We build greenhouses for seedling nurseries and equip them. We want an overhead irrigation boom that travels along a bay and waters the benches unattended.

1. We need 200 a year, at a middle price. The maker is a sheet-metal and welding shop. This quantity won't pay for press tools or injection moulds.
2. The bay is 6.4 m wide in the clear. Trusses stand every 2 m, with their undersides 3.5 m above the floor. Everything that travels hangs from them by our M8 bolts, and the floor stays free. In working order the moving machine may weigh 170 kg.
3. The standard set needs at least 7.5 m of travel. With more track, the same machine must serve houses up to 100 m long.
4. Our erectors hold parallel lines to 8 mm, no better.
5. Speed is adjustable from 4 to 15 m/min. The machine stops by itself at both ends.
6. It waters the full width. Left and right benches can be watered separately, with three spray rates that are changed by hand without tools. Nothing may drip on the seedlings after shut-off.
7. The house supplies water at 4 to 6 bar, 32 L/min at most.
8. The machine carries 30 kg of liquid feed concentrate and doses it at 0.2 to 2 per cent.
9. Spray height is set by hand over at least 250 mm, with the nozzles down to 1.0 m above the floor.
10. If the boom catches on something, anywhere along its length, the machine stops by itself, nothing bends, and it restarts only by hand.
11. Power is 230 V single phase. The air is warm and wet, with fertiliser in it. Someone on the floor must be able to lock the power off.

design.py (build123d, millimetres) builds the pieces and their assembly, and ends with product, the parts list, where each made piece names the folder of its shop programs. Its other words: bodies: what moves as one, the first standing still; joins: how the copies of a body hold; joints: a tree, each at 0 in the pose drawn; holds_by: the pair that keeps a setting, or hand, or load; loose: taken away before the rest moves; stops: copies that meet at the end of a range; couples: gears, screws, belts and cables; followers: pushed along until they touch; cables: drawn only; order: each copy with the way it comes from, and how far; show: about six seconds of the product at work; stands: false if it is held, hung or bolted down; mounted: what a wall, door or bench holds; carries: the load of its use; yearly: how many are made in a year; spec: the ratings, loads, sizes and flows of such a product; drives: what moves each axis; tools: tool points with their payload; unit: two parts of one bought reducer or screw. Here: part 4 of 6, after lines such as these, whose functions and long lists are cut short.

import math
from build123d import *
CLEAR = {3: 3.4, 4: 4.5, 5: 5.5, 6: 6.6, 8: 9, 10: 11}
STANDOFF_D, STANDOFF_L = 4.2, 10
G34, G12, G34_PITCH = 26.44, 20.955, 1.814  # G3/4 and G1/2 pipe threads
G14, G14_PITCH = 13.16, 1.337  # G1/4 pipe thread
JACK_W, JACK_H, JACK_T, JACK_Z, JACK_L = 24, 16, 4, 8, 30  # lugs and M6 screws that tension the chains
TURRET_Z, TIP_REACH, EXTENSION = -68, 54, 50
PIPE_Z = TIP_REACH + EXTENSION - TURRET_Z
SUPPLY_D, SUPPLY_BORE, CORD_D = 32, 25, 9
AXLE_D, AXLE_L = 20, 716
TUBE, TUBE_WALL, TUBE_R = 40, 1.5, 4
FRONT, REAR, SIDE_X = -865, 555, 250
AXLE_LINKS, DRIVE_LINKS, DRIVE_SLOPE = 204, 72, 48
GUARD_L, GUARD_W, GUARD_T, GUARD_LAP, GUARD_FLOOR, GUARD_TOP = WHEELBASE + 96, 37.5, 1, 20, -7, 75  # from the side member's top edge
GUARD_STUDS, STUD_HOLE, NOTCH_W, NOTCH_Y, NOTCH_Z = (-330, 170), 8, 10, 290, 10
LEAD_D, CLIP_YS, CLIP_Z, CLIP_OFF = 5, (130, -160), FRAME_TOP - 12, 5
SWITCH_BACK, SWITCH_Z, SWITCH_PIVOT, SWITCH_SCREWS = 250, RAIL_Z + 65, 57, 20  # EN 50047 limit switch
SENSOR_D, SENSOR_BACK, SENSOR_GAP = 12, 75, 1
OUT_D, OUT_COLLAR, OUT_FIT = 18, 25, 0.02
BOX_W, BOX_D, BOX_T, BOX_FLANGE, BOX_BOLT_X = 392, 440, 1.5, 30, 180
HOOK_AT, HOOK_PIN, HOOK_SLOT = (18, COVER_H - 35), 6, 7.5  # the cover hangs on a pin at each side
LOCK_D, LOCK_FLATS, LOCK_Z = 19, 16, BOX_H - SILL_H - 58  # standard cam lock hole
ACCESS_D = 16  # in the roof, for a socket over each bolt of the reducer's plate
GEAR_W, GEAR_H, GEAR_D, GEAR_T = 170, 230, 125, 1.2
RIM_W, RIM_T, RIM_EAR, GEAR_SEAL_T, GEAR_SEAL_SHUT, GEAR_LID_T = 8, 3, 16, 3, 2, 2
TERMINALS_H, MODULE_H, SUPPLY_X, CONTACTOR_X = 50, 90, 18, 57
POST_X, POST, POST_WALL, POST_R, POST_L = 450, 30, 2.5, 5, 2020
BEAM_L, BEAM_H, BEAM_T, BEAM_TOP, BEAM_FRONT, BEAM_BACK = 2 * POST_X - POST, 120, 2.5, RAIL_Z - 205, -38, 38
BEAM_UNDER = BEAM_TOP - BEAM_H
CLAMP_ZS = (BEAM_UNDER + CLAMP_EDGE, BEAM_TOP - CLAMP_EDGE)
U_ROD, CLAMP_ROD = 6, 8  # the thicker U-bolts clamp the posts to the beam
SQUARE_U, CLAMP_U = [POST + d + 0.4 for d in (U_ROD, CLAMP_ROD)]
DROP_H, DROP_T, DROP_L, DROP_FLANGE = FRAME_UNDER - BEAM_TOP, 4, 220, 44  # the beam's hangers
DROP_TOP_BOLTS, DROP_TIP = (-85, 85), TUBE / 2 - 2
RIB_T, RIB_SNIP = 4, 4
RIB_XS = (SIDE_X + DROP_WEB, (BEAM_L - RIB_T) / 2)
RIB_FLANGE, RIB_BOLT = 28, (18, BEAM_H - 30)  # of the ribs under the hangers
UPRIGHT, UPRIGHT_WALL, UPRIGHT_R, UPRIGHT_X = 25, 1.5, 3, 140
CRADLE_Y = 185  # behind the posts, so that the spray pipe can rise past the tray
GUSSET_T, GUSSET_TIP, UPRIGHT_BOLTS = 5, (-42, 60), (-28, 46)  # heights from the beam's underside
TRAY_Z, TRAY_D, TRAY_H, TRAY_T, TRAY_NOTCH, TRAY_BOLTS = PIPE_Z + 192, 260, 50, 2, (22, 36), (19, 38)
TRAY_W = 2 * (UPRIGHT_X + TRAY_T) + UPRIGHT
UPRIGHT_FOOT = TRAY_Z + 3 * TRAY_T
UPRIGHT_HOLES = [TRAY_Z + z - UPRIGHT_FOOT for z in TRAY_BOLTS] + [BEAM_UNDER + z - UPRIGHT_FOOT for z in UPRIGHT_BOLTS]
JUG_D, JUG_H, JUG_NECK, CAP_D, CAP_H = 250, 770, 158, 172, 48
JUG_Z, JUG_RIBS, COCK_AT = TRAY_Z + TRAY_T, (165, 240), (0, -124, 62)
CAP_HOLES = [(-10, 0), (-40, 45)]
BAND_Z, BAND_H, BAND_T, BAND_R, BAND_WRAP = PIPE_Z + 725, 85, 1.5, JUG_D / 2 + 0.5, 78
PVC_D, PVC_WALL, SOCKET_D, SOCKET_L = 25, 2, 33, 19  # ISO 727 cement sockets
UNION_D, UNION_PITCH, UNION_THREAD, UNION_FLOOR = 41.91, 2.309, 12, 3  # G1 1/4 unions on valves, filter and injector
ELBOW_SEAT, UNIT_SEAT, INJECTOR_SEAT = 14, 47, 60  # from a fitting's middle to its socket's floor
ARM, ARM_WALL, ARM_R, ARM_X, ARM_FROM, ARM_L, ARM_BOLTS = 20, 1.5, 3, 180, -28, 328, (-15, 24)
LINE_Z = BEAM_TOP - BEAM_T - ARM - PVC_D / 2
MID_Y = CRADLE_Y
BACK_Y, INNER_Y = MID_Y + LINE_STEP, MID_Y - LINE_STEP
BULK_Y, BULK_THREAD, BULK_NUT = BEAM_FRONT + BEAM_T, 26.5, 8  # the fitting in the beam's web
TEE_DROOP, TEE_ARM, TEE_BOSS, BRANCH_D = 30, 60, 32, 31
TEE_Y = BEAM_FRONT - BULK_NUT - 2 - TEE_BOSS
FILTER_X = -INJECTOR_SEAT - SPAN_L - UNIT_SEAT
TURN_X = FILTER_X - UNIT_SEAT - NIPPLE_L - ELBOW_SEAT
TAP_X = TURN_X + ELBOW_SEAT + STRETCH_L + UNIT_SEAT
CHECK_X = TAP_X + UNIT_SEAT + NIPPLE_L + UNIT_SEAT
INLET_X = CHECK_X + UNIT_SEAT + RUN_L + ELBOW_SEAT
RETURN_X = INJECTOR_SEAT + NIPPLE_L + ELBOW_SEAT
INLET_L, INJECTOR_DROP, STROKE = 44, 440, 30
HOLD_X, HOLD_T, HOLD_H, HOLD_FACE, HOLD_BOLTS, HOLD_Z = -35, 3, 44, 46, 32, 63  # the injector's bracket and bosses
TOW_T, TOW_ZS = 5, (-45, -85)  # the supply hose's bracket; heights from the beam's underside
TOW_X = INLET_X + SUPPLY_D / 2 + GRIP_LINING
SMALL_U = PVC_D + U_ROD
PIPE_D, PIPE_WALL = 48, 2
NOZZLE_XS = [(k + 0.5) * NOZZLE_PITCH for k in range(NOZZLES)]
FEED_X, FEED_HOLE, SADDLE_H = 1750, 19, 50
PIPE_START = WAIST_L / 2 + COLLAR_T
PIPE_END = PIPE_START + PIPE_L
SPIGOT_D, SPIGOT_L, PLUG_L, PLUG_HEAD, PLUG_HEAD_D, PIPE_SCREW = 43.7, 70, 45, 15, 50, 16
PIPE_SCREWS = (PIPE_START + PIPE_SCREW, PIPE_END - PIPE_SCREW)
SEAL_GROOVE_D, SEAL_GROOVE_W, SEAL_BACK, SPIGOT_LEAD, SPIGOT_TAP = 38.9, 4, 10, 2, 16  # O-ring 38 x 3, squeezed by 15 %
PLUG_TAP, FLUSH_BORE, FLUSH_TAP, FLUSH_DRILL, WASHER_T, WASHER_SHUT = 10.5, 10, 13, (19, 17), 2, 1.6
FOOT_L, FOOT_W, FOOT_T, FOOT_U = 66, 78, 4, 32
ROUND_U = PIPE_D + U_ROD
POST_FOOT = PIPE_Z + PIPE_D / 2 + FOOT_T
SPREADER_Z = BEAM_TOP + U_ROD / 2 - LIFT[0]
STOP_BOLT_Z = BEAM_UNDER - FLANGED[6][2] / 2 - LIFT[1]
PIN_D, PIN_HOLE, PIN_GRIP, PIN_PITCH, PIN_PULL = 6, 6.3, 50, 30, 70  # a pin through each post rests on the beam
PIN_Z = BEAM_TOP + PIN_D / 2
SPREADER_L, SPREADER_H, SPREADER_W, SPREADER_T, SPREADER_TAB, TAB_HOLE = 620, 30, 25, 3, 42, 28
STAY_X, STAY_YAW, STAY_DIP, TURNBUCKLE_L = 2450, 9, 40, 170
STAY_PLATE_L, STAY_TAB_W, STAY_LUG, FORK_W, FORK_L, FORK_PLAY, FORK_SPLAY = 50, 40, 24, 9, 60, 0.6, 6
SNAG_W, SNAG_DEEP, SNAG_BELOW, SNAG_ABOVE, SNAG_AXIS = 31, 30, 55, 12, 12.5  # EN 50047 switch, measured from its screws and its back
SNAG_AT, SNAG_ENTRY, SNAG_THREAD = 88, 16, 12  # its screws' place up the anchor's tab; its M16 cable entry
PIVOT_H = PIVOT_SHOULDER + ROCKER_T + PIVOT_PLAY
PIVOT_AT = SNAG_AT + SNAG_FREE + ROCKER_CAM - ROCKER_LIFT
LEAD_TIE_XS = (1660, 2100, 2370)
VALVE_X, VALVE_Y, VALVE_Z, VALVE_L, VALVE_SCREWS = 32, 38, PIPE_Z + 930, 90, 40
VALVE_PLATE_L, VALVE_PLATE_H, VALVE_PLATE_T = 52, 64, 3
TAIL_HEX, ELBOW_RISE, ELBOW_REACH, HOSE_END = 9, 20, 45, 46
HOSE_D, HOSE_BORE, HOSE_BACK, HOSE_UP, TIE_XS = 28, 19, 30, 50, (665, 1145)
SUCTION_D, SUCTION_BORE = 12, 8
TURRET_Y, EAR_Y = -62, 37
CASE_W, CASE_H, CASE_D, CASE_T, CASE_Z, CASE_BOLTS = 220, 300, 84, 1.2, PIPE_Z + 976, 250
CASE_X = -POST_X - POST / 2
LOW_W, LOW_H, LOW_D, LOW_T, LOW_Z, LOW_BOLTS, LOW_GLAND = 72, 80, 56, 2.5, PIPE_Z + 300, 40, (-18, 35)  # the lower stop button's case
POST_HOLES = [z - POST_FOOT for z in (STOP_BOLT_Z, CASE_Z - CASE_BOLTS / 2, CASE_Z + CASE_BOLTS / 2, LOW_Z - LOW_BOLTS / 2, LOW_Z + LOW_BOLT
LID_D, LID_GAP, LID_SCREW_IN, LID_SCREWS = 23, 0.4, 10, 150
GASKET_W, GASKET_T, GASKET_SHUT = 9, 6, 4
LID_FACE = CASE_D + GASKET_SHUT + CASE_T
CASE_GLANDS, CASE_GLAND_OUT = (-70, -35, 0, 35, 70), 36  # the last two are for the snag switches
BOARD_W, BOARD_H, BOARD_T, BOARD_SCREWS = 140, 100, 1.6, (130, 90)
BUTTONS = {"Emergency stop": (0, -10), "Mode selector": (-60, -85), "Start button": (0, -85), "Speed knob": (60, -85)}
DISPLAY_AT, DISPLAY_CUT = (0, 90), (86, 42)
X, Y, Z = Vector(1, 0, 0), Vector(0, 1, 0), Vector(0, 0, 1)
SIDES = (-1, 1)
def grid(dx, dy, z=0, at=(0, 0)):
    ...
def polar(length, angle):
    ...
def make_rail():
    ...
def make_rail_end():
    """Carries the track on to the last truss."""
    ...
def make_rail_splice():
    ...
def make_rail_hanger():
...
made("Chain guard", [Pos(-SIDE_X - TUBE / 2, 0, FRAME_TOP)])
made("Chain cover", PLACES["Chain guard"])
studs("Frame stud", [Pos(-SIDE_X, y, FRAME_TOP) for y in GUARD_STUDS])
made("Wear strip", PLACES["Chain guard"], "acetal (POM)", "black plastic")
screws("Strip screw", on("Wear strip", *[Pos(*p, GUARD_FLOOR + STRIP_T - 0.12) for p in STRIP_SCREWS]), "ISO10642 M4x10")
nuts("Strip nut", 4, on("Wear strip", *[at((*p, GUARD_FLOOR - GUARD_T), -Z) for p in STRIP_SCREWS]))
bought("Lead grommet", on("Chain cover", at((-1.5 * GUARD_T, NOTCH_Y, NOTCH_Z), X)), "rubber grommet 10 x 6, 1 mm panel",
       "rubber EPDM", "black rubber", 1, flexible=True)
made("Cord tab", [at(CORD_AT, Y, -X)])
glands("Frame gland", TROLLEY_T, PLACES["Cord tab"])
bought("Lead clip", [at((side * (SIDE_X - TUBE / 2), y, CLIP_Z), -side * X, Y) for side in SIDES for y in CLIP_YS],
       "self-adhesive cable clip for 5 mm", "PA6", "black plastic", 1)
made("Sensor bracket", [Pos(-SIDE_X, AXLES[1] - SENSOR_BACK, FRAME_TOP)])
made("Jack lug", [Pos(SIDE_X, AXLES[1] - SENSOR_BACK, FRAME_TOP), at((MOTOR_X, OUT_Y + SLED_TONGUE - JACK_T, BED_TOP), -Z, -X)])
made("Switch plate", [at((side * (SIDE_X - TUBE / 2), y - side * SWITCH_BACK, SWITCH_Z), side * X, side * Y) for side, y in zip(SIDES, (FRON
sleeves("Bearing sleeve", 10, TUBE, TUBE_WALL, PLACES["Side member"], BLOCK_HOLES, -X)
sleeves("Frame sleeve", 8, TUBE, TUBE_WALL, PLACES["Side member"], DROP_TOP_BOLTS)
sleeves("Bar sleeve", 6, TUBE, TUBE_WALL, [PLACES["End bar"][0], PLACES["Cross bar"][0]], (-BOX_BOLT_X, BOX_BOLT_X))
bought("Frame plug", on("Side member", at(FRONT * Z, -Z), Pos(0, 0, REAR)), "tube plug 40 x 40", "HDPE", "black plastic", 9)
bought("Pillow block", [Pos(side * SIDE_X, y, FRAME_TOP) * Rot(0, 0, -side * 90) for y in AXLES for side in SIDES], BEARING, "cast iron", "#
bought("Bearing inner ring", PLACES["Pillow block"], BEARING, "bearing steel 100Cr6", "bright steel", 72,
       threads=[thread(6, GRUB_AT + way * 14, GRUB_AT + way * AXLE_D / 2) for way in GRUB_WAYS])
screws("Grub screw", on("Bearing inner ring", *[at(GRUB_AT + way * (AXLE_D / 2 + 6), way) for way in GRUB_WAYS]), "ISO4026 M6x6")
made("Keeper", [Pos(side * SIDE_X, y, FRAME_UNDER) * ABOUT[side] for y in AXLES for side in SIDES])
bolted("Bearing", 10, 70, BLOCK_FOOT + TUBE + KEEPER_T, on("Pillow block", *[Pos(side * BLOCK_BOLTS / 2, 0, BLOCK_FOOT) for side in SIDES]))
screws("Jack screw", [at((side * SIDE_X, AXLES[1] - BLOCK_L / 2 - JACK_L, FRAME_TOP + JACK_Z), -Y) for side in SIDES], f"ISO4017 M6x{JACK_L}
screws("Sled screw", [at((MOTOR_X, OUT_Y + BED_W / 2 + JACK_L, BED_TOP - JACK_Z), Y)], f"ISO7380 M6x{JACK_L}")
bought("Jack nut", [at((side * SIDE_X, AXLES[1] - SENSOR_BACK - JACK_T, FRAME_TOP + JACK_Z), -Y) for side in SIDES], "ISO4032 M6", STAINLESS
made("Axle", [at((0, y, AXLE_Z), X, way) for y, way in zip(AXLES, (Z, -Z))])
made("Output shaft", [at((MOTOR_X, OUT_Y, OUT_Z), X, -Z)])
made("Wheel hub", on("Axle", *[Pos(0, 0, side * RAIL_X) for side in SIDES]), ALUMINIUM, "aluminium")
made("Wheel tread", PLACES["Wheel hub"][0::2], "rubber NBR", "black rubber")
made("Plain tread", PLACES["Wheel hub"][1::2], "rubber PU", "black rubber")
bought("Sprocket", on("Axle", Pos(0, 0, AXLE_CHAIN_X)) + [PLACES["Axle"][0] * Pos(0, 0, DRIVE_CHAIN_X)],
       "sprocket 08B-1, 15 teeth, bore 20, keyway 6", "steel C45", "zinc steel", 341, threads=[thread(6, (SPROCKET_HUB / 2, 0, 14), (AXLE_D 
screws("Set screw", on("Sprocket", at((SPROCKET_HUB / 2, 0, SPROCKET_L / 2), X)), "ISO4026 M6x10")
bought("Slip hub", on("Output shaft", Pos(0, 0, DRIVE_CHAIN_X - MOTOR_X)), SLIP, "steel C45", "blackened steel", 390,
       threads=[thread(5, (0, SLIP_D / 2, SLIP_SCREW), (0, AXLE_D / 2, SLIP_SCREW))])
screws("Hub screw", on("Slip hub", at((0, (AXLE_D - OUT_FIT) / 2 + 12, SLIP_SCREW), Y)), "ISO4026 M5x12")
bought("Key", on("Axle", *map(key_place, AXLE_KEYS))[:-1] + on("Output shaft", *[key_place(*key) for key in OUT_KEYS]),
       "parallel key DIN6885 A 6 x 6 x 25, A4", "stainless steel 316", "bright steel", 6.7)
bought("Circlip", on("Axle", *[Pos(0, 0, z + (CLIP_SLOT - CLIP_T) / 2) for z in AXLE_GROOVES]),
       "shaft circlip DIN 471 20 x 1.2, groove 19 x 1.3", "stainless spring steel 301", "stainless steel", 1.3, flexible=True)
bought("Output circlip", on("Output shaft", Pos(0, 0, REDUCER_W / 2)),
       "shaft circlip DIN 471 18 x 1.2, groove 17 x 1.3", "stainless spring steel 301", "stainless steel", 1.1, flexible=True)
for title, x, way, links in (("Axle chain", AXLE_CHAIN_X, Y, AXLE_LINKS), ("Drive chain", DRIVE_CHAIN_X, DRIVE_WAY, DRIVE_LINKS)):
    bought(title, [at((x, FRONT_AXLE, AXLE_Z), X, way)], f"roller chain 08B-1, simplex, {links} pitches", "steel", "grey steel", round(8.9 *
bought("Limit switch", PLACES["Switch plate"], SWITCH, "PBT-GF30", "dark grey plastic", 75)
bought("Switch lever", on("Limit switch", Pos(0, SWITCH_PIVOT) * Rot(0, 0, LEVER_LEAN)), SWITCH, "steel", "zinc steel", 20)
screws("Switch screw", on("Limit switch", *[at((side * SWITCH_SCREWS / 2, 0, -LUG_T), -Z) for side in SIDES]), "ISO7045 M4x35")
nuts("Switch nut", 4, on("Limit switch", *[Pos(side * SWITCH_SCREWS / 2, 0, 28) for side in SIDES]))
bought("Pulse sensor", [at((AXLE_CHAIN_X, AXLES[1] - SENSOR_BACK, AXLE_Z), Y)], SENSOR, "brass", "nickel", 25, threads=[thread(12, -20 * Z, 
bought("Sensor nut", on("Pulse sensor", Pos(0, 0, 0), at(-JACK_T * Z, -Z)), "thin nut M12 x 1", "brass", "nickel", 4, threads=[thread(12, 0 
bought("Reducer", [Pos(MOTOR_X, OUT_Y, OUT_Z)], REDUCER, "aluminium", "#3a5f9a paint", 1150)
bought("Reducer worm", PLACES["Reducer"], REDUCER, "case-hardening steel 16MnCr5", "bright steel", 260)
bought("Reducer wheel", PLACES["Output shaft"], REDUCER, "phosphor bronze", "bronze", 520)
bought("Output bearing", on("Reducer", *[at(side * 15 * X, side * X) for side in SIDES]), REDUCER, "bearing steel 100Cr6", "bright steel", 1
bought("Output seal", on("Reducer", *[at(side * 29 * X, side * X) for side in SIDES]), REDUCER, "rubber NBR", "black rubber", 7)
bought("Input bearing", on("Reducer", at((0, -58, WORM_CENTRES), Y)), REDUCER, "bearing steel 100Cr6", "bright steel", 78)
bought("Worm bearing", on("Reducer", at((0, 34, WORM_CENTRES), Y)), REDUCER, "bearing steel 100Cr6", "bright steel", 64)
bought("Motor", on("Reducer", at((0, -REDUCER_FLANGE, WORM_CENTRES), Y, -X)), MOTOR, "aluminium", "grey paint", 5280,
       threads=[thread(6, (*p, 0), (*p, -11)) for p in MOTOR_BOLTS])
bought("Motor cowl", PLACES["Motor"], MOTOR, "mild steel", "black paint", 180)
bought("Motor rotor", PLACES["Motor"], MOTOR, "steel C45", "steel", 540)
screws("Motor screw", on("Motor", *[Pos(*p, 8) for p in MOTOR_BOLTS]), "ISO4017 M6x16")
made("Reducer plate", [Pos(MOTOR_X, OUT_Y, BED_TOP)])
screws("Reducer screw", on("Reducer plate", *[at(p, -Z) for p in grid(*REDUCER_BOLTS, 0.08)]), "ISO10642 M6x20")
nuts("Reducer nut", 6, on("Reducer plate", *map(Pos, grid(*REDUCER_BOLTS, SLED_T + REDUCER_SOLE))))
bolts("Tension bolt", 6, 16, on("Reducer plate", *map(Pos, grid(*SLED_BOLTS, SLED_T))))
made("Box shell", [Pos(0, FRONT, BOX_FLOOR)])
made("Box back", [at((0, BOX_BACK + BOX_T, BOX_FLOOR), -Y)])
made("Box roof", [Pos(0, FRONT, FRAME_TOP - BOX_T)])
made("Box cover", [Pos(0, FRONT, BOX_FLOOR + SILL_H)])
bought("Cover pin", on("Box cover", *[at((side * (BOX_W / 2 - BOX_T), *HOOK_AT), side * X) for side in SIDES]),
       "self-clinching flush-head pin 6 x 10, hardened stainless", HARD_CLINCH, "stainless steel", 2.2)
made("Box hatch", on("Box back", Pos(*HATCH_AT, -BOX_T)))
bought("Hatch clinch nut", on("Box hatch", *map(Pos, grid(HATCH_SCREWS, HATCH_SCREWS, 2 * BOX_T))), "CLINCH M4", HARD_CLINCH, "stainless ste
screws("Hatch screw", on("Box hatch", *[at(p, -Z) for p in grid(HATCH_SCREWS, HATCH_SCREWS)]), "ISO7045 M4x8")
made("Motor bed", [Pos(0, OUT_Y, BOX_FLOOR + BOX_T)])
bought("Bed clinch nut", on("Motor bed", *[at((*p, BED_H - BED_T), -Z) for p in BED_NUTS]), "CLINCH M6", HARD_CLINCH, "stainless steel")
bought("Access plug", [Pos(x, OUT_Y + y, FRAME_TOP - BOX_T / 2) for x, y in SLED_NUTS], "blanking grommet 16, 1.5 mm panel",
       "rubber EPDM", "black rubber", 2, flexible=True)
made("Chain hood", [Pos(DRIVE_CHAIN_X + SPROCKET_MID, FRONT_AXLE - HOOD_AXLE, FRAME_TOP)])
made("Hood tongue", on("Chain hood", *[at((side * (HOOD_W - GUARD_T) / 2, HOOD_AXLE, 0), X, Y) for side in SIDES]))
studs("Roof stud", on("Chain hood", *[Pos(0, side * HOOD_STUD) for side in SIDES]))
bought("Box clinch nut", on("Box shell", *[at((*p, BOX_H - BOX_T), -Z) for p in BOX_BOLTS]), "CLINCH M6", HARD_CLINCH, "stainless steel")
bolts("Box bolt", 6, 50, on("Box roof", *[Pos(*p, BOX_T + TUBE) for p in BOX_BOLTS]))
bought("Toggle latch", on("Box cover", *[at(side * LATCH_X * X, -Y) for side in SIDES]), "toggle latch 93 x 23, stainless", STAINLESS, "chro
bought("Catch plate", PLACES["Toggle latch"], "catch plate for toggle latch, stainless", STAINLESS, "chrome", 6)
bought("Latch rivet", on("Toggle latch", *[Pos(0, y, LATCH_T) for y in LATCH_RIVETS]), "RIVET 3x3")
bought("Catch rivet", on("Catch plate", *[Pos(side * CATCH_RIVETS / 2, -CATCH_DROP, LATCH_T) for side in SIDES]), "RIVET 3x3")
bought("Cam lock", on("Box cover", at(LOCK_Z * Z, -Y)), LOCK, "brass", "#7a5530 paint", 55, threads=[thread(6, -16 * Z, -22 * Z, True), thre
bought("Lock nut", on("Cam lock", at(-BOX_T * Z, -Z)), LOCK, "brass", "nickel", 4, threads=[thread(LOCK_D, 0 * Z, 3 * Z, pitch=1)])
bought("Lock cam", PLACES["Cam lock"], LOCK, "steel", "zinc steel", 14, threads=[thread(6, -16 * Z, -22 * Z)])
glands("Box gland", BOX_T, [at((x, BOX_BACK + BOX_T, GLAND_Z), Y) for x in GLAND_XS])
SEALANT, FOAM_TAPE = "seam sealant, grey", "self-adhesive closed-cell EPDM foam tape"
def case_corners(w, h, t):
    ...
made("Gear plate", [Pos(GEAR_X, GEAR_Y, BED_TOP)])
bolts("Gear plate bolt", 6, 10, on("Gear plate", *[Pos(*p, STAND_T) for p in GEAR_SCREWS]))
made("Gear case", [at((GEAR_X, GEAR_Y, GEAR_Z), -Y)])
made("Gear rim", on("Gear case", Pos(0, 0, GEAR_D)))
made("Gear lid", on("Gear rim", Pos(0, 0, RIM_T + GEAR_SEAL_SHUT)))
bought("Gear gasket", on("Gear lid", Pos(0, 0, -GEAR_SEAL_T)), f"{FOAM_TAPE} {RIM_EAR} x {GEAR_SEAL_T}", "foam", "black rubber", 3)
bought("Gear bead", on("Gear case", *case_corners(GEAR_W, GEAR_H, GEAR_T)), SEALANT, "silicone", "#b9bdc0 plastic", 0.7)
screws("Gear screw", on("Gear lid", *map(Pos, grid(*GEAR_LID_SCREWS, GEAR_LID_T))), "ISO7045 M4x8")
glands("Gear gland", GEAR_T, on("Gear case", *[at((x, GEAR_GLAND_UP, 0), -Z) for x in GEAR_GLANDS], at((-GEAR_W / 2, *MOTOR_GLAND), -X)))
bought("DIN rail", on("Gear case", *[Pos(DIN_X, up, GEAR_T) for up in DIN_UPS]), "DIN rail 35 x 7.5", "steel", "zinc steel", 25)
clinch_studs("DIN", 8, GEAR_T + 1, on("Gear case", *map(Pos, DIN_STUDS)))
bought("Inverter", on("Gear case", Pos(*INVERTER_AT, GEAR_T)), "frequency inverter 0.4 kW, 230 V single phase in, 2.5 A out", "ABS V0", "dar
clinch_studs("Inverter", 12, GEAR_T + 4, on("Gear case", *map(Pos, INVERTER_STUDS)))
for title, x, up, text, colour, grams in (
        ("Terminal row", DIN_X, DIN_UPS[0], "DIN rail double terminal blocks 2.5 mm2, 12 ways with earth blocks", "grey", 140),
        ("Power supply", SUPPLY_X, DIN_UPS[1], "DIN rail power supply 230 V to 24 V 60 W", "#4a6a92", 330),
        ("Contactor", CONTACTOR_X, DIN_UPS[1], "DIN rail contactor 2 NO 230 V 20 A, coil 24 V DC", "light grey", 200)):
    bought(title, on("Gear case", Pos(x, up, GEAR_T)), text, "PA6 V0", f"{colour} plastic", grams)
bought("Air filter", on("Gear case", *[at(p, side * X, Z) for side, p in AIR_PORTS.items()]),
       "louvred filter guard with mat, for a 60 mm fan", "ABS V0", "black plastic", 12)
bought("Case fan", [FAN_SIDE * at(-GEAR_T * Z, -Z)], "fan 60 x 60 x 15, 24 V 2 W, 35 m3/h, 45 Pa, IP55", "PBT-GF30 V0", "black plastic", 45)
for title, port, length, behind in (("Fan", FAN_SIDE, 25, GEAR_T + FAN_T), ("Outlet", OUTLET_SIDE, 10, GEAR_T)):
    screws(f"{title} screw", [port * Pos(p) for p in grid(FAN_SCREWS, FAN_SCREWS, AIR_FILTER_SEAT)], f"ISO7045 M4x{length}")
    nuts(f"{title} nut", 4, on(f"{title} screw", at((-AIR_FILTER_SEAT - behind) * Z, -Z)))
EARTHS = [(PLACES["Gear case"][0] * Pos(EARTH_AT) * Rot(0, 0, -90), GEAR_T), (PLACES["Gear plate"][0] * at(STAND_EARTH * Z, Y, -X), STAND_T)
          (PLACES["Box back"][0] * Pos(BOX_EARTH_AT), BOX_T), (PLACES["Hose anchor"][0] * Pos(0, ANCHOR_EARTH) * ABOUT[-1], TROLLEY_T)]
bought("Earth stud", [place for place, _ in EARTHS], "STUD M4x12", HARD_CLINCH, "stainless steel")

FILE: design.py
bought("Earth tag", [place * Pos(0, 0, t) for place, t in EARTHS], "ring terminal M4, protective earth", "copper", "tin", 2)
nuts("Earth nut", 4, on("Earth tag", Pos(0, 0, 0.8)))

# ---- Crossbeam and cradle
made("Beam hanger", [Pos(side * SIDE_X, 0, BEAM_TOP) * ABOUT[side] for side in SIDES])
bolted("Frame", 8, 55, TUBE + DROP_T, on("Beam hanger", *[Pos(0, y, DROP_H + TUBE) for y in DROP_TOP_BOLTS]))
made("Crossbeam", [Pos(0, 0, BEAM_UNDER)])
made("Beam rib", [at((side * RIB_XS[1], 0, BEAM_UNDER), X, Y) for side in SIDES])
made("Left rib", [Pos(-RIB_XS[0], 0, BEAM_UNDER)])
made("Right rib", [Pos(RIB_XS[0], 0, BEAM_UNDER)])
made("Beam tube", [at((side * sum(RIB_XS) / 2, 0, BEAM_UNDER + BEAM_H / 2), X, -Z) for side in SIDES])
bolted("Rib", 6, 16, BEAM_T + RIB_T, [at((side * (RIB_XS[0] - RIB_BOLT[0]), BEAM_FRONT, BEAM_UNDER + RIB_BOLT[1]), -Y) for side in SIDES])
made("Injector bracket", PLACES["Crossbeam"])
made("Hose bracket", [at((TOW_X, 0, BEAM_UNDER), X, Y)])
grips("Tow grip", SUPPLY_D, TOW_T, 16, [at((TOW_X, BACK_Y, BEAM_UNDER + z), -X, -Y) for z in TOW_ZS])
made("Cradle bracket", [at((side * (UPRIGHT_X + (UPRIGHT + GUSSET_T) / 2), 0, BEAM_UNDER), X, Y) for side in SIDES])
made("Cradle upright", [Pos(side * UPRIGHT_X, CRADLE_Y, UPRIGHT_FOOT) * ABOUT[-side] for side in SIDES])
sleeves("Upright sleeve", 6, UPRIGHT, UPRIGHT_WALL, PLACES["Cradle upright"], UPRIGHT_HOLES)
sleeves("Upright sleeve", 6, UPRIGHT, UPRIGHT_WALL, PLACES["Cradle upright"], [BAND_Z - UPRIGHT_FOOT], Y)
bolted("Cradle", 6, 40, UPRIGHT + GUSSET_T,
       [at((side * (UPRIGHT_X + UPRIGHT / 2 + GUSSET_T), CRADLE_Y, BEAM_UNDER + z), side * X) for side in SIDES for z in UPRIGHT_BOLTS])
made("Jug tray", [Pos(0, CRADLE_Y, TRAY_Z)])
bolted("Tray", 6, 35, TRAY_T + UPRIGHT, on("Jug tray", *[at((side * TRAY_W / 2, 0, z), side * X) for side in SIDES for z in TRAY_BOLTS]))
made("Jug band", [Pos(0, CRADLE_Y, BAND_Z) * ABOUT[side] for side in SIDES])
bolted("Band", 6, 35, UPRIGHT + 2 * BAND_T, [at((side * UPRIGHT_X, CRADLE_Y - UPRIGHT / 2 - BAND_T, BAND_Z), -Y) for side in SIDES])
JUG = "wide-neck drum 30 L with screw cap"
bought("Jug", [Pos(0, CRADLE_Y, JUG_Z)], JUG, "HDPE", "white plastic", 1500, threads=[thread(G14, COCK_AT, Vector(COCK_AT) + 12 * Y, pitch=G14_PITCH)])
bought("Drain cock", on("Jug", at(COCK_AT, -Y)), "angle drain cock G1/4 with hose spout", STAINLESS, "stainless steel", 55,
       threads=[thread(G14, 0 * Z, -10 * Z, True, G14_PITCH)])
bought("Jug cap", on("Jug", Pos(0, 0, JUG_H)), JUG, "HDPE", "white plastic", 180)
bought("Suction tube", PLACES["Jug"], "clear PVC hose 8 x 12, 0.75 m", "soft PVC", "#d9d4c8 plastic", 60, flexible=True)
bought("Filling tube", PLACES["Jug"], "clear PVC hose 8 x 12, 0.95 m", "soft PVC", "#d9d4c8 plastic", 75, flexible=True)
bought("Strainer", on("Jug", at((*CAP_HOLES[0], 100 + STRAINER_L), -Z), at(STOW_AT + STOW_WAY * 85, STOW_WAY)), "suction strainer for 8 mm hose", "PP", "black plastic", 30)
UPRIGHT_TIE = [(x, y, UPRIGHT_R) for x, y in ((-9.5, 9.5), (-9.5, -9.5), (9.5, -9.5), (9.5, 9.5))] + [(x, STOW_AT.Y, SUCTION_D / 2) for x in (2, -2)]
bought("Tube tie", on("Jug", Pos(STOW_AT.X, 0, STOW_AT.Z)), "cable tie 4.8 x 200", "PA6", "white plastic", 1, flexible=True)


# ---- Water group, in the order of flow
def union_threads(seat):
    face = seat - UNION_FLOOR
    return [thread(UNION_D, side * (face - UNION_THREAD) * X, side * face * X, True, UNION_PITCH) for side in SIDES]


ELBOWS = [((INLET_X, BACK_Y), -Z, -X), ((TURN_X, BACK_Y), X, -Y), ((TURN_X, MID_Y), Y, X),
          ((RETURN_X, MID_Y), -X, -Y), ((RETURN_X, INNER_Y), Y, -X), ((0, INNER_Y), X, -Y)]
bought("Elbow", [at((*p, LINE_Z), a, b) for p, a, b in ELBOWS], "PVC elbow 25 mm, PN16", "PVC", "dark grey plastic", 25)
bought("Inlet adaptor", [at((INLET_X, BACK_Y, LINE_Z - ELBOW_SEAT), -Z)], "PVC adaptor, 25 mm spigot x G3/4 socket, PN16", "PVC", "dark grey plastic", 30,
       threads=[thread(G34, INLET_L * Z, (INLET_L - 17) * Z, pitch=G34_PITCH)])
bought("Inlet tail", on("Inlet adaptor", Pos(0, 0, INLET_L)) + on("Pressure regulator", Pos(0, 0, VALVE_L / 2)),
       f"hose barb fitting G3/4, hose {SUPPLY_BORE} mm, straight", STAINLESS, "stainless steel", 105, threads=G34_STUB)
hose_ends("Supply", SUPPLY_BORE, SUPPLY_D, BLACK_HOSE, on("Inlet tail", Pos(0, 0, TAIL_HEX)))
bought("Check valve", [Pos(CHECK_X, BACK_Y, LINE_Z)], "PVC true-union check valve 25 mm, PN16", "PVC", "dark grey plastic", 130, threads=union_threads(UNIT_SEAT))
TAP, FILTER = "PVC true-union ball valve 25 mm, PN16, long stem, friction seats", "screen filter 3/4 inch, 150 mesh, 8 bar"
INJECTOR = "water-driven dosing injector 3/4 inch, 0.2 to 2 %, 6 bar, with bypass knob"
bought("Ball valve", [Pos(TAP_X, BACK_Y, LINE_Z)], TAP, "PVC", "dark grey plastic", 130, threads=union_threads(UNIT_SEAT))
bought("Valve handle", PLACES["Ball valve"], TAP, "PVC", "#a01e22 plastic", 55)
bought("Filter head", [Pos(FILTER_X, MID_Y, LINE_Z)], FILTER, "PVC", "black plastic", 170,
       threads=[thread(52, -30 * Z, -45 * Z, pitch=2), *union_threads(UNIT_SEAT)])
bought("Filter bowl", PLACES["Filter head"], FILTER, "PP", "black plastic", 190, threads=[thread(52, -30 * Z, -45 * Z, True, 2)])
bought("Filter screen", PLACES["Filter head"], FILTER, STAINLESS, "stainless steel", 50)
bought("Injector", [Pos(0, MID_Y, LINE_Z)], INJECTOR, "PVC", "black plastic", 1500,
       threads=union_threads(INJECTOR_SEAT) + [thread(6, *[(side * HOLD_BOLTS / 2, y - HOLD_FACE, HOLD_Z) for y in (0, 11)]) for side in SIDES])
bolts("Injector bolt", 6, 12, on("Injector", *[at((side * HOLD_BOLTS / 2, -HOLD_FACE - HOLD_T, HOLD_Z), -Y) for side in SIDES]))
UNITS = {"Check valve": UNIT_SEAT, "Ball valve": UNIT_SEAT, "Filter head": UNIT_SEAT, "Injector": INJECTOR_SEAT}
bought("Union end", [PLACES[unit][0] * at(side * (seat - UNION_FLOOR) * X, side * X) for unit, seat in UNITS.items() for side in SIDES],
       "PVC union end 25 mm with nut and O-ring, PN16", "PVC", "dark grey plastic", 30, threads=[thread(UNION_D, -UNION_THREAD * Z, 0 * Z, pitch=UNION_PITCH)])
bought("Injector piston", PLACES["Injector"], INJECTOR, "PP", "white plastic", 250)
bought("Ratio sleeve", PLACES["Injector"], INJECTOR, "PP", "#c81e2d plastic", 150)
BULKHEAD = "PVC bulkhead fitting, 25 mm socket x G3/4, PN16"
bought("Bulkhead", [at((0, BULK_Y, LINE_Z), -Y)], BULKHEAD, "PVC", "dark grey plastic", 35, threads=[thread(G34, 0 * Z, BULK_THREAD * Z, True, G34_PITCH)])
bought("Bulkhead nut", on("Bulkhead", Pos(0, 0, BEAM_T)), "locknut G3/4", "PVC", "dark grey plastic", 7, threads=[thread(G34, 0 * Z, BULK_NUT * Z, pitch=G34_PITCH)])
bought("Hose tee", [Pos(0, TEE_Y, LINE_Z)], "barbed Y hose connector, G3/4 socket x 19 x 19, 10 bar", "PP", "#4a2a26 plastic", 55,
       threads=[thread(G34, TEE_BOSS * Y, (TEE_BOSS - 17) * Y, pitch=G34_PITCH)])
hose_ends("Branch", HOSE_BORE, BRANCH_D, BROWN_HOSE, on("Hose tee", *[at(tee_way(side) * 20, tee_way(side), Y) for side in SIDES]))


def runs(*starts):
    """Pipes that leave a fitting at (x, y) through a socket of that seat."""
    return [at(Vector(x, y, LINE_Z) + way * seat, way) for x, y, seat, way in starts]


made("Pipe run", runs((INLET_X, BACK_Y, ELBOW_SEAT, -X)), "PVC", "dark grey plastic")
made("Pipe stretch", runs((TAP_X, BACK_Y, UNIT_SEAT, -X)), "PVC", "dark grey plastic")
made("Pipe span", runs((FILTER_X, MID_Y, UNIT_SEAT, X)), "PVC", "dark grey plastic")
made("Pipe nipple", runs((CHECK_X, BACK_Y, UNIT_SEAT, -X), (TURN_X, BACK_Y, ELBOW_SEAT, -Y), (TURN_X, MID_Y, ELBOW_SEAT, X),
                         (0, MID_Y, INJECTOR_SEAT, X), (RETURN_X, MID_Y, ELBOW_SEAT, -Y)), "PVC", "dark grey plastic")
made("Pipe link", runs((RETURN_X, INNER_Y, ELBOW_SEAT, -X), (0, INNER_Y, ELBOW_SEAT, -Y)), "PVC", "dark grey plastic")
made("Pipe arm", [at((side * ARM_X, 0, BEAM_TOP - BEAM_T - ARM / 2), Y, Z) for side in SIDES])
sleeves("Arm sleeve", 6, ARM, ARM_WALL, PLACES["Pipe arm"], ARM_BOLTS, -X)
bolted("Arm", 6, 30, BEAM_T + ARM, [Pos(side * ARM_X, y, BEAM_TOP) for side in SIDES for y in ARM_BOLTS])
u_bolted("Line", SMALL_U, PVC_D / 2 + ARM, [Pos(x, y, LINE_Z) for x, y in ((ARM_X, BACK_Y), (-ARM_X, BACK_Y), (-ARM_X, MID_Y))])

# ---- Posts and stays
made("Post", [Pos(side * POST_X, 0, POST_FOOT) for side in SIDES], POST_STEEL, "zinc steel")
sleeves("Post sleeve", 6, POST, POST_WALL, PLACES["Post"], POST_HOLES[:1])
sleeves("Post sleeve", 6, POST, POST_WALL, PLACES["Post"][:1], POST_HOLES[1:])
made("Post foot", [Pos(side * POST_X, 0, POST_FOOT - FOOT_T) * ABOUT[side] for side in SIDES], STEEL, "zinc steel")
made("Valve plate", [at((side * POST_X + VALVE_X, POST / 2 + VALVE_PLATE_T, VALVE_Z), -Y) for side in SIDES], STEEL, "zinc steel")
bought("Post plug", on("Post", Pos(0, 0, POST_L)), "tube plug 30 x 30", "HDPE", "black plastic", 5)
# The posts' U-bolts are of class 70, and their nuts are tightened to 7 N m
u_bolted("Post", CLAMP_U, POST / 2 + RIB_T, [at((side * POST_X, 0, z), -side * X, Z) for side in SIDES for z in CLAMP_ZS], True, CLAMP_ROD)
bolted("Lift stop", 6, 40, POST, [at((side * (POST_X + POST / 2), 0, STOP_BOLT_Z), side * X) for side in SIDES])

bought("Height pin", [at((side * (POST_X + POST / 2), 0, PIN_Z), side * X, Y) for side in SIDES],
       f"detent pin {PIN_D} x {PIN_GRIP} with ring, stainless, 17 kN double shear", STAINLESS, "stainless steel", 16)
made("Stay spreader", [Pos(side * (POST_X + POST / 2), 0, SPREADER_Z) * ABOUT[side] for side in SIDES])
u_bolted("Spreader", SQUARE_U, POST / 2 + SPREADER_T, [at((side * POST_X, 0, SPREADER_Z), side * X, Z) for side in SIDES], True)


def tab_place(side):
    """On the outer face of a spreader's tab, with x down the stay."""
    level, down = polar(1, STAY_DIP)
    way = (Vector(tab_point(side, 1)) - Vector(tab_point(side, 0))) * level - Z * down
    return at(Vector(tab_point(side, TAB_HOLE)) + tab_normal(side) * SPREADER_T / 2, tab_normal(side), way)


bought("Turnbuckle", on("Stay spreader", *map(tab_place, SIDES)), "turnbuckle M5, eye and eye, A4", "stainless steel 316", "stainless steel", 60)
bolted("Stay", 6, 20, 6 + SPREADER_T, on("Turnbuckle", Pos(0, 0, 6)))

# ---- Spray line
made("Spray pipe", [Pos(0, 0, PIPE_Z) * ABOUT[side] for side in SIDES], "aluminium 6063-T6", "aluminium")
made("Centre coupling", [at(PIPE_Z * Z, X, Y)], ALUMINIUM, "aluminium")
made("Flush plug", on("Spray pipe", at(PIPE_END * X, -X, -Y)), "acetal (POM)", "black plastic")
bought("O-ring", on("Spray pipe", *[at(x * X, X) for x in (PIPE_START + SPIGOT_L - SEAL_BACK, PIPE_END - PLUG_L + SEAL_BACK)]), "ORING 38x3", "rubber EPDM")
screws("Pipe screw", on("Spray pipe", at((PIPE_SCREWS[0], 0, -PIPE_D / 2), -Z)), "ISO7380 M6x16")
screws("Plug screw", on("Spray pipe", *[at((PIPE_SCREWS[1], 0, side * PIPE_D / 2), side * Z) for side in SIDES]), "ISO7380 M6x10")
bought("Wing plug", on("Flush plug", at((-PLUG_HEAD - WASHER_SHUT) * Z, -Z)), "wing plug G1/2, tightened by hand", "PP", "black plastic", 14,
       threads=[thread(G12, 0 * Z, -12 * Z, True, G34_PITCH)])
bought("Plug washer", on("Wing plug", Pos(0, 0, -WASHER_T)), f"flat sealing washer 21 x 30 x {WASHER_T}", "rubber EPDM", "black rubber", 1)
u_bolted("Pipe", ROUND_U, PIPE_D / 2 + FOOT_T, on("Spray pipe", Pos(POST_X + FOOT_U, 0, 0), Pos(STAY_X, 0, 0)))
made("Stay anchor", on("Spray pipe", Pos(STAY_X, 0, PIPE_D / 2)))
made("Rocker pivot", on("Stay anchor", on_tab(PIVOT_AT)), "phosphor bronze", "bronze")
made("Stay rocker", on("Rocker pivot", Pos(0, 0, SNAG_AXIS)))
bolted("Pivot", 6, 30, PIVOT_H + FOOT_T, on("Rocker pivot", Pos(0, 0, PIVOT_H)))
bought("Stay fork", on("Stay rocker", *[Pos(rocker_eye(-side)) * Rot(0, 0, -side * FORK_SPLAY) for side in SIDES]),
       "swaged fork terminal for 3 mm wire rope, A4", "stainless steel 316", "stainless steel", 26)
# The forks' self-locking nuts are only run up to them, so that they swivel on the rocker
bolts("Fork bolt", 6, 20, on("Stay fork", Pos(0, 0, FORK_W / 2)))
bought("Fork nut", on("Stay fork", at(-FORK_W / 2 * Z, -Z)), "ISO7040 M6", STAINLESS, "stainless steel")
SNAG = "limit switch 31 wide, roller plunger, EN 50047, 1 NC with forced opening, 24 V 3 A, IP66, spring return"
SNAG_MOUTH = Vector(0, -SNAG_BELOW, SNAG_DEEP / 2)
bought("Snag switch", on("Stay anchor", on_tab(SNAG_AT) * Rot(0, 0, -90)), SNAG, "PA6-GF30", "dark grey plastic", 95,
       threads=[thread(SNAG_ENTRY, SNAG_MOUTH, SNAG_MOUTH + SNAG_THREAD * Y, pitch=1.5)])
bought("Snag plunger", PLACES["Snag switch"], SNAG, STAINLESS, "stainless steel", 13)
bought("Snag gland", on("Snag switch", at(SNAG_MOUTH, -Y)), "GLAND M16", finish="black plastic")
screws("Snag screw", on("Snag switch", *[Pos(side * SWITCH_SCREWS / 2, 0, SNAG_DEEP) for side in SIDES]), "ISO7045 M4x40")
nuts("Snag nut", 4, on("Snag screw", at((-SNAG_DEEP - FOOT_T) * Z, -Z)))
SADDLE = "clamp saddle 48 x G3/4"
bought("Feed saddle", on("Spray pipe", Pos(FEED_X, 0, 0)), SADDLE, "PP", "black plastic", 60, threads=[thread(G34, SADDLE_H * Z, (SADDLE_H - 17) * Z, pitch=G34_PITCH)])
bought("Saddle back", PLACES["Feed saddle"], f"back half of {SADDLE}", "PP", "black plastic", 45,
       threads=[thread(6, (0, side * (EAR_Y + 2), -1), (0, side * (EAR_Y + 2), -15)) for side in SIDES])
bought("Saddle seal", PLACES["Feed saddle"], "saddle seal 30 x 21", "rubber EPDM", "black rubber", 2)
bolts("Saddle bolt", 6, 25, on("Feed saddle", *[Pos(0, side * (EAR_Y + 2), 9) for side in SIDES]))
VALVE = "water solenoid valve G3/4, normally closed, 24 V DC 8 W, 10 bar, IP65"
bought("Solenoid valve", [Pos(side * POST_X + VALVE_X, VALVE_Y, VALVE_Z) for side in SIDES], VALVE, STAINLESS, "grey steel", 480,
       threads=G34_PORTS + [thread(5, (0, -20, side * VALVE_SCREWS / 2), (0, -10, side * VALVE_SCREWS / 2)) for side in SIDES])
bought("Valve coil", PLACES["Solenoid valve"], VALVE, "PA6", "black plastic", 130)
bolts("Valve bolt", 5, 10, on("Valve plate", *[Pos(0, side * VALVE_SCREWS / 2, VALVE_PLATE_T) for side in SIDES]))
bought("Hose elbow", [place * Pos(0, 0, VALVE_L / 2) * ABOUT[-side] for side, place in zip(SIDES, PLACES["Solenoid valve"])],
       "swivel hose elbow G3/4 x 19 with swaged ferrule", STAINLESS, "stainless steel", 150, threads=G34_STUB)
bought("Hose tail", on("Solenoid valve", at(-VALVE_L / 2 * Z, -Z)) + on("Feed saddle", Pos(0, 0, SADDLE_H)),
       "hose barb fitting G3/4, hose 19 mm, straight", STAINLESS, "stainless steel", 95, threads=G34_STUB)
bought("Hose clip", on("Hose tail", Pos(0, 0, 24) * ABOUT[-1]), "ear hose clip 28, A2", STAINLESS, "stainless steel", 4, flexible=True)
for title, colour in (("Left feed hose", BLACK_HOSE), ("Right feed hose", BROWN_HOSE)):
    bought(title, [Pos(0, 0, PIPE_Z)], "braided water hose 19 x 28, 10 bar, 2.2 m", "rubber EPDM", colour, 850, flexible=True)
# The snag switches' leads lie low behind the pipe: against it at the ties, and further out over its clamps
LEAD_TIED, LEAD_CLEAR = [polar((PIPE_D + LEAD_D) / 2 + off, -45) for off in (0.2, 7.5)]
LEAD_TIE = [(0, 0, PIPE_D / 2), (*LEAD_TIED, LEAD_D / 2 + 0.2)]
PIPE_TIE = LEAD_TIE + [(HOSE_BACK, HOSE_UP, HOSE_D / 2)]
bought("Lead tie", [at((side * x, 0, PIPE_Z), X, Y) for side in SIDES for x in LEAD_TIE_XS], "cable tie 4.8 x 200", "PA6", "white plastic", 1, flexible=True)
bought("Hose tie", [at((side * x, 0, PIPE_Z), X, Y) for side in SIDES for x in TIE_XS], "cable tie 4.8 x 300", "PA6", "white plastic", 2, flexible=True)

LEAD_BEHIND, LEAD_PITCH, MULTICORE_AT = (POST + LEAD_D) / 2, LEAD_D + 0.4, (-6, (POST + CORD_D) / 2)
POST_CORNERS = [(i * (POST / 2 - POST_R), j * (POST / 2 - POST_R), POST_R) for i, j in ((-1, 1), (-1, -1), (1, -1), (1, 1))]
POST_TIE = POST_CORNERS + [(-side * LEAD_PITCH, LEAD_BEHIND, LEAD_D / 2 + 0.2) for side in SIDES]
MULTICORE_TIE = POST_CORNERS + [(*MULTICORE_AT, CORD_D / 2 + 0.2)]
bought("Post tie", [Pos(side * POST_X, 0, PIPE_Z + z) for side in SIDES for z in (380, 560)], "cable tie 4.8 x 200", "PA6", "white plastic", 1, flexible=True)
bought("Multicore tie", [Pos(-POST_X, 0, CASE_Z + CASE_H / 2 + 15)], "cable tie 4.8 x 200", "PA6", "white plastic", 1, flexible=True)

HOLDER = "triple turret nozzle holder with detent and drip stop, for 48 mm pipe"
HOLDERS = [Pos(x, 0, PIPE_Z) for x in sorted(side * x for side in SIDES for x in NOZZLE_XS)]
bought("Holder body", HOLDERS, HOLDER, "PP", "black plastic", 52, threads=[thread(5, (0, EAR_Y, -1), (0, EAR_Y, -13)), thread(26, (16, 0, TURRET_Z), (24, 0, TURRET_Z), True, 2)])
bought("Turret", on("Holder body", at((0, TURRET_Y, TURRET_Z), -Y)), HOLDER, "PP", "black plastic", 30)

bought("Diaphragm", on("Holder body", at((24, 0, TURRET_Z), X)), HOLDER, "rubber EPDM", "black rubber", 1)
bought("Drip spring", on("Diaphragm", Pos(0, 0, 1)), HOLDER, "stainless spring steel 301", "stainless steel", 1)
bought("Drip cap", PLACES["Diaphragm"], HOLDER, "PP", "black plastic", 9, threads=[thread(26, -8 * Z, 0 * Z, pitch=2)])
bought("Tip extension", on("Turret", Rot(90, 0, 0)), f"bayonet nozzle extension {EXTENSION} mm", "PP", "black plastic", 12)
for (title, angle), colour, flow in zip(TIP_ANGLES.items(), ("#1f8a62", "#d6c654", "#a8202e"), (0.6, 0.8, 1.6)):
    seats = on("Turret", Rot(0, 0, angle) * Rot(90, 0, 0)) if angle else on("Tip extension", Pos(0, 0, EXTENSION))
    bought(title, seats, f"flat fan tip in bayonet cap, {flow} L/min at 3 bar", "acetal (POM)", f"{colour} plastic", 8)
bought("Holder seal", on("Holder body", Rot(180, 0, 0)), "spigot seal 15 x 9.6", "rubber EPDM", "black rubber", 0.5)
bought("Holder strap", HOLDERS, "hinged clamp strap of a nozzle holder", "PP", "black plastic", 22)
bought("Strap pin", on("Holder body", at((-10, -EAR_Y, 0), X)), "grooved pin 3 x 20, A2, ISO 8742", STAINLESS, "stainless steel", 1.1)
screws("Strap screw", on("Holder body", Pos(0, EAR_Y, 8)), "ISO7045 M5x20")

# ---- Control box
made("Control case", [at((CASE_X, 0, CASE_Z), -X, -Y)], "steel DC01", "#b9bdc0 paint")
made("Control lid", on("Control case", at(LID_FACE * Z, -Z, -X)), "steel DC01", "#b9bdc0 paint")
bought("Lid gasket", on("Control case", Pos(0, 0, LID_FACE - CASE_T)), f"{FOAM_TAPE} {GASKET_W} x {GASKET_T}", "foam", "black rubber", 8)
bought("Corner bead", on("Control case", *case_corners(CASE_W, CASE_H, CASE_T)), SEALANT, "silicone", "#b9bdc0 plastic", 0.5)
bolted("Case", 6, 40, CASE_T + POST, on("Control case", *[Pos(0, side * CASE_BOLTS / 2, CASE_T) for side in SIDES]))
screws("Lid screw", on("Control case", *[at(p, p[1] * Y) for p in grid(LID_SCREWS, LID_H, CASE_D - LID_SCREW_IN)]), "ISO7045 M4x8")
bought("Lid clinch nut", on("Lid screw", at((-2 * CASE_T - LID_GAP) * Z, -Z)), "CLINCH M4")
bought("Standoff", on("Control case", *map(Pos, grid(*BOARD_SCREWS))), f"STANDOFF M3x{STANDOFF_L}")
made("Controller board", on("Control case", Pos(0, 0, STANDOFF_L)), "FR4", "green plastic")
screws("Board screw", on("Standoff", Pos(0, 0, STANDOFF_L + BOARD_T)), "ISO7045 M3x6")
glands("Case gland", CASE_T, on("Control case", *[at((x, -CASE_H / 2, CASE_GLAND_OUT), -Y) for x in CASE_GLANDS]))
for (title, spot), text, colour in zip(BUTTONS.items(), (
        "emergency stop button 22 mm, 40 mm head, twist release", "panel selector switch 22 mm, 3 positions",
        "push button 22 mm, momentary", "panel potentiometer 22 mm, 10 k"), ("red", "black", "green", "black")):
    bought(title, on("Control case", Pos(*spot, LID_FACE)), f"{text}, IP65", "PA6", f"{colour} plastic", 30, threads=[thread(22, 0 * Z, -14 * Z, True, 1.5)])
bought("Button nut", [PLACES[title][0] * at(-CASE_T * Z, -Z) for title in BUTTONS], "locknut M22 x 1.5", "PA6", "dark grey plastic", 2,
       threads=[thread(22, 0 * Z, 4 * Z, pitch=1.5)])
bought("Display", on("Control case", Pos(*DISPLAY_AT, LID_FACE)), "LCD 1602 I2C 5 V in a clip-in sealed bezel", "ABS", "black plastic", 60)

# ---- Lower stop button, on the left post
LOWER_STOP = "enclosed emergency stop button, 40 mm head, twist release, 1 NC with forced opening, 24 V 3 A, IP66, back drilled for two M6 bolts"
bought("Lower stop case", [at((CASE_X, 0, LOW_Z), -X, -Y)], LOWER_STOP, "PC", "#e3c01c plastic", 80)
bought("Lower stop cover", on("Lower stop case", Pos(0, 0, LOW_D)), LOWER_STOP, "PC", "#e3c01c plastic", 30)
bought("Lower stop", on("Lower stop cover", Pos(0, 0, LOW_T)), LOWER_STOP, "PA6", "red plastic", 30)
bolted("Lower stop", 6, 40, LOW_T + POST, on("Lower stop case", *[Pos(0, side * LOW_BOLTS / 2, LOW_T) for side in SIDES]))


def copies(name, shape):
    return [place * shape for place in PLACES[name]]


def bolt_copies(name):
    return copies(name, make_flange_bolt(*BOLTS[name]))


def nut_copies(name):
    return copies(name, make_flange_nut(NUTS[name]))


def sleeve_copies(name):
    return copies(name, make_sleeve(*SLEEVES[name]))


def u_bolt_copies(name):
    return copies(name, make_u_bolt(*U_BOLTS[name]))


if __name__ == "__main__":
    assembly = Compound(children=[
        *copies("Rail", make_rail()),  # Rail
        *copies("Rail end", make_rail_end()),  # Rail end
        *copies("Rail plug", make_rail_plug()),  # Rail plug
        *copies("Rail splice", make_rail_splice()),  # Rail splice
        *copies("Rail hanger", make_rail_hanger()),  # Rail hanger
        *copies("Hanger head", make_hanger_head()),  # Hanger head
        *copies("Hanger stub", make_hanger_stub()),  # Hanger stub
        *bolt_copies("Hanger screw"),  # Hanger screw
        *copies("Hose anchor", make_hose_anchor()),  # Hose anchor
        *u_bolt_copies("Anchor U-bolt"),  # Anchor U-bolt
        *nut_copies("Anchor nut"),  # Anchor nut
        *copies("Splice screw", make_button_screw(10, 55)),  # Splice screw
        *nut_copies("Splice nut"),  # Splice nut
        *copies("Stop plate", make_stop_plate()),  # Stop plate
        *copies("Stop bar", make_stop_bar()),  # Stop bar
        *u_bolt_copies("Stop U-bolt"),  # Stop U-bolt
        *nut_copies("Stop nut"),  # Stop nut
        *copies("Cam plate", make_cam_plate()),  # Cam plate
        *bolt_copies("Cam bolt"),  # Cam bolt
        *nut_copies("Cam nut"),  # Cam nut
        *copies("Buffer", make_buffer()),  # Buffer
        *copies("Buffer stud", make_buffer_stud()),  # Buffer stud
        *nut_copies("Buffer nut"),  # Buffer nut
        *copies("Trolley plate", make_trolley_plate()),  # Trolley plate
        *copies("Trolley roller", make_trolley_roller()),  # Trolley roller
        *copies("Roller screw", make_shoulder_screw()),  # Roller screw
        *nut_copies("Roller nut"),  # Roller nut
        *copies("Hose saddle", make_hose_saddle()),  # Hose saddle
        *copies("Cord grip", make_grip(CORD_D)),  # Cord grip
        *bolt_copies("Cord grip bolt"),  # Cord grip bolt
        *nut_copies("Cord grip nut"),  # Cord grip nut
        *copies("Hose grip", make_grip(SUPPLY_D)),  # Hose grip
        *bolt_copies("Hose grip bolt"),  # Hose grip bolt
        *nut_copies("Hose grip nut"),  # Hose grip nut
        *copies("Pressure regulator", make_pressure_regulator()),  # Pressure regulator
        *copies("Main switch", make_main_switch()),  # Main switch
        *copies("Switch handle", make_switch_handle()),  # Switch handle
        *copies("Breaker", make_breaker()),  # Breaker
        *copies("Side member", make_side_member()),  # Side member
        *copies("End bar", make_end_bar()),  # End bar
        *copies("Cross bar", make_cross_bar()),  # Cross bar
        *copies("Chain guard", make_chain_guard()),  # Chain guard
        *copies("Wear strip", make_wear_strip()),  # Wear strip
        *copies("Strip screw", make_sunk_screw(4, 10)),  # Strip screw
        *nut_copies("Strip nut"),  # Strip nut
        *copies("Chain cover", make_chain_cover()),  # Chain cover
        *copies("Frame stud", make_weld_stud()),  # Frame stud
        *nut_copies("Frame stud nut"),  # Frame stud nut
        *copies("Lead grommet", make_grommet(NOTCH_W, LEAD_D + 1, GUARD_T, 1.3)),  # Lead grommet
        *copies("Cord tab", make_cord_tab()),  # Cord tab
        *copies("Frame gland", make_gland()),  # Frame gland
        *copies("Frame gland nut", make_thin_nut(16, 22, 5)),  # Frame gland nut
        *copies("Lead clip", make_lead_clip()),  # Lead clip
        *copies("Sensor bracket", make_sensor_bracket()),  # Sensor bracket
        *copies("Jack lug", make_jack_lug()),  # Jack lug
        *copies("Jack screw", make_hex_bolt(6, JACK_L)),  # Jack screw
        *copies("Sled screw", make_button_screw(6, JACK_L)),  # Sled screw
        *copies("Jack nut", make_thin_nut(6, 10, 5.2)),  # Jack nut
        *copies("Switch plate", make_switch_plate()),  # Switch plate
        *sleeve_copies("Bearing sleeve"),  # Bearing sleeve
        *sleeve_copies("Frame sleeve"),  # Frame sleeve
        *sleeve_copies("Bar sleeve"),  # Bar sleeve
        *copies("Frame plug", make_tube_plug(TUBE, TUBE_WALL, TUBE_R)),  # Frame plug
        *copies("Pillow block", make_pillow_block()),  # Pillow block
        *copies("Bearing inner ring", make_bearing_inner_ring()),  # Bearing inner ring
        *copies("Grub screw", make_set_screw(6, 6)),  # Grub screw
        *copies("Keeper", make_keeper()),  # Keeper
        *bolt_copies("Bearing bolt"),  # Bearing bolt
        *nut_copies("Bearing nut"),  # Bearing nut
        *copies("Axle", make_axle()),  # Axle
        *copies("Output shaft", make_output_shaft()),  # Output shaft
        *copies("Wheel hub", make_wheel_hub()),  # Wheel hub
        *copies("Wheel tread", make_wheel_tread()),  # Wheel tread
        *copies("Plain tread", make_plain_tread()),  # Plain tread
        *copies("Sprocket", make_sprocket()),  # Sprocket
        *copies("Set screw", make_set_screw(6, 10)),  # Set screw
        *copies("Slip hub", make_slip_hub()),  # Slip hub
        *copies("Hub screw", make_set_screw(5, 12)),  # Hub screw
        *copies("Key", make_key()),  # Key
        *copies("Circlip", make_circlip(AXLE_D)),  # Circlip
        *copies("Output circlip", make_circlip(OUT_D)),  # Output circlip
        *copies("Axle chain", make_chain(AXLE_LINKS)),  # Axle chain
        *copies("Drive chain", make_chain(DRIVE_LINKS)),  # Drive chain
        *copies("Limit switch", make_limit_switch()),  # Limit switch
        *copies("Switch lever", make_switch_lever()),  # Switch lever
        *copies("Switch screw", make_pan_screw(4, 35)),  # Switch screw
        *nut_copies("Switch nut"),  # Switch nut
        *copies("Pulse sensor", make_pulse_sensor()),  # Pulse sensor
        *copies("Sensor nut", make_thin_nut(SENSOR_D, 17, 4)),  # Sensor nut
        *copies("Reducer", make_reducer()),  # Reducer
        *copies("Reducer worm", make_reducer_worm()),  # Reducer worm
        *copies("Reducer wheel", make_reducer_wheel()),  # Reducer wheel
        *copies("Output bearing", make_ring(30, 55, 13)),  # Output bearing
        *copies("Output seal", make_output_seal()),  # Output seal
        *copies("Input bearing", make_ring(25, 47, 12)),  # Input bearing
        *copies("Worm bearing", make_ring(17, 40, 12)),  # Worm bearing
        *copies("Motor", make_motor()),  # Motor
        *copies("Motor cowl", make_motor_cowl()),  # Motor cowl
        *copies("Motor rotor", make_motor_rotor()),  # Motor rotor
        *copies("Motor screw", make_hex_bolt(6, 16)),  # Motor screw
        *copies("Reducer plate", make_reducer_plate()),  # Reducer plate
        *copies("Reducer screw", make_sunk_screw(6, 20)),  # Reducer screw
        *nut_copies("Reducer nut"),  # Reducer nut
        *bolt_copies("Tension bolt"),  # Tension bolt
        *copies("Box shell", make_box_shell()),  # Box shell
        *copies("Box back", make_box_back()),  # Box back
        *copies("Box roof", make_box_roof()),  # Box roof
        *copies("Box cover", make_box_cover()),  # Box cover
        *copies("Cover pin", make_ring(0, HOOK_PIN, 10)),  # Cover pin
        *copies("Box hatch", make_box_hatch()),  # Box hatch
        *copies("Hatch clinch nut", make_clinch_nut(4)),  # Hatch clinch nut
        *copies("Hatch screw", make_pan_screw(4, 8)),  # Hatch screw
        *copies("Motor bed", make_motor_bed()),  # Motor bed
        *copies("Bed clinch nut", make_clinch_nut(6)),  # Bed clinch nut
        *copies("Access plug", make_grommet(ACCESS_D, ACCESS_D - 4, BOX_T, 2, skin=0.8)),  # Access plug
        *copies("Chain hood", make_chain_hood()),  # Chain hood
        *copies("Hood tongue", make_hood_tongue()),  # Hood tongue
        *copies("Roof stud", make_weld_stud()),  # Roof stud
        *nut_copies("Roof stud nut"),  # Roof stud nut
        *copies("Box clinch nut", make_clinch_nut(6)),  # Box clinch nut
        *bolt_copies("Box bolt"),  # Box bolt
        *copies("Toggle latch", make_toggle_latch()),  # Toggle latch
        *copies("Catch plate", make_catch_plate()),  # Catch plate
        *copies("Latch rivet", make_rivet()),  # Latch rivet
        *copies("Catch rivet", make_rivet()),  # Catch rivet
        *copies("Cam lock", make_cam_lock()),  # Cam lock
        *copies("Lock nut", make_thin_nut(LOCK_D, 22, 3)),  # Lock nut
        *copies("Lock cam", make_lock_cam()),  # Lock cam
        *copies("Box gland", make_gland()),  # Box gland
        *copies("Box gland nut", make_thin_nut(16, 22, 5)),  # Box gland nut
        *copies("Gear plate", make_gear_plate()),  # Gear plate
        *bolt_copies("Gear plate bolt"),  # Gear plate bolt
        *copies("Gear case", make_gear_case()),  # Gear case
        *copies("Gear rim", make_gear_rim()),  # Gear rim
        *copies("Gear lid", make_gear_lid()),  # Gear lid
        *copies("Gear gasket", gear_frame(GEAR_SEAL_T, CLEAR[4])),  # Gear gasket
        *copies("Gear bead", make_corner_bead(GEAR_T, GEAR_D)),  # Gear bead
        *copies("Gear gland", make_gland()),  # Gear gland
        *copies("Gear gland nut", make_thin_nut(16, 22, 5)),  # Gear gland nut
        *copies("DIN rail", make_din_rail()),  # DIN rail
        *copies("DIN stud", make_ring(0, 4, 8)),  # DIN stud
        *nut_copies("DIN nut"),  # DIN nut
        *copies("Inverter", make_inverter()),  # Inverter
        *copies("Inverter stud", make_ring(0, 4, 12)),  # Inverter stud
        *nut_copies("Inverter nut"),  # Inverter nut
        *copies("Air filter", make_air_filter()),  # Air filter
        *copies("Case fan", make_case_fan()),  # Case fan
        *copies("Fan screw", make_pan_screw(4, 25)),  # Fan screw
        *nut_copies("Fan nut"),  # Fan nut
        *copies("Outlet screw", make_pan_screw(4, 10)),  # Outlet screw
        *nut_copies("Outlet nut"),  # Outlet nut
        *copies("Earth stud", make_ring(0, 4, 12)),  # Earth stud
        *copies("Earth tag", make_earth_tag()),  # Earth tag
        *nut_copies("Earth nut"),  # Earth nut
        *copies("Gear screw", make_pan_screw(4, 8)),  # Gear screw
        *copies("Terminal row", make_din_module(62, TERMINALS_H, 58, 12)),  # Terminal row
        *copies("Power supply", make_din_module(40, MODULE_H, 100, 4)),  # Power supply
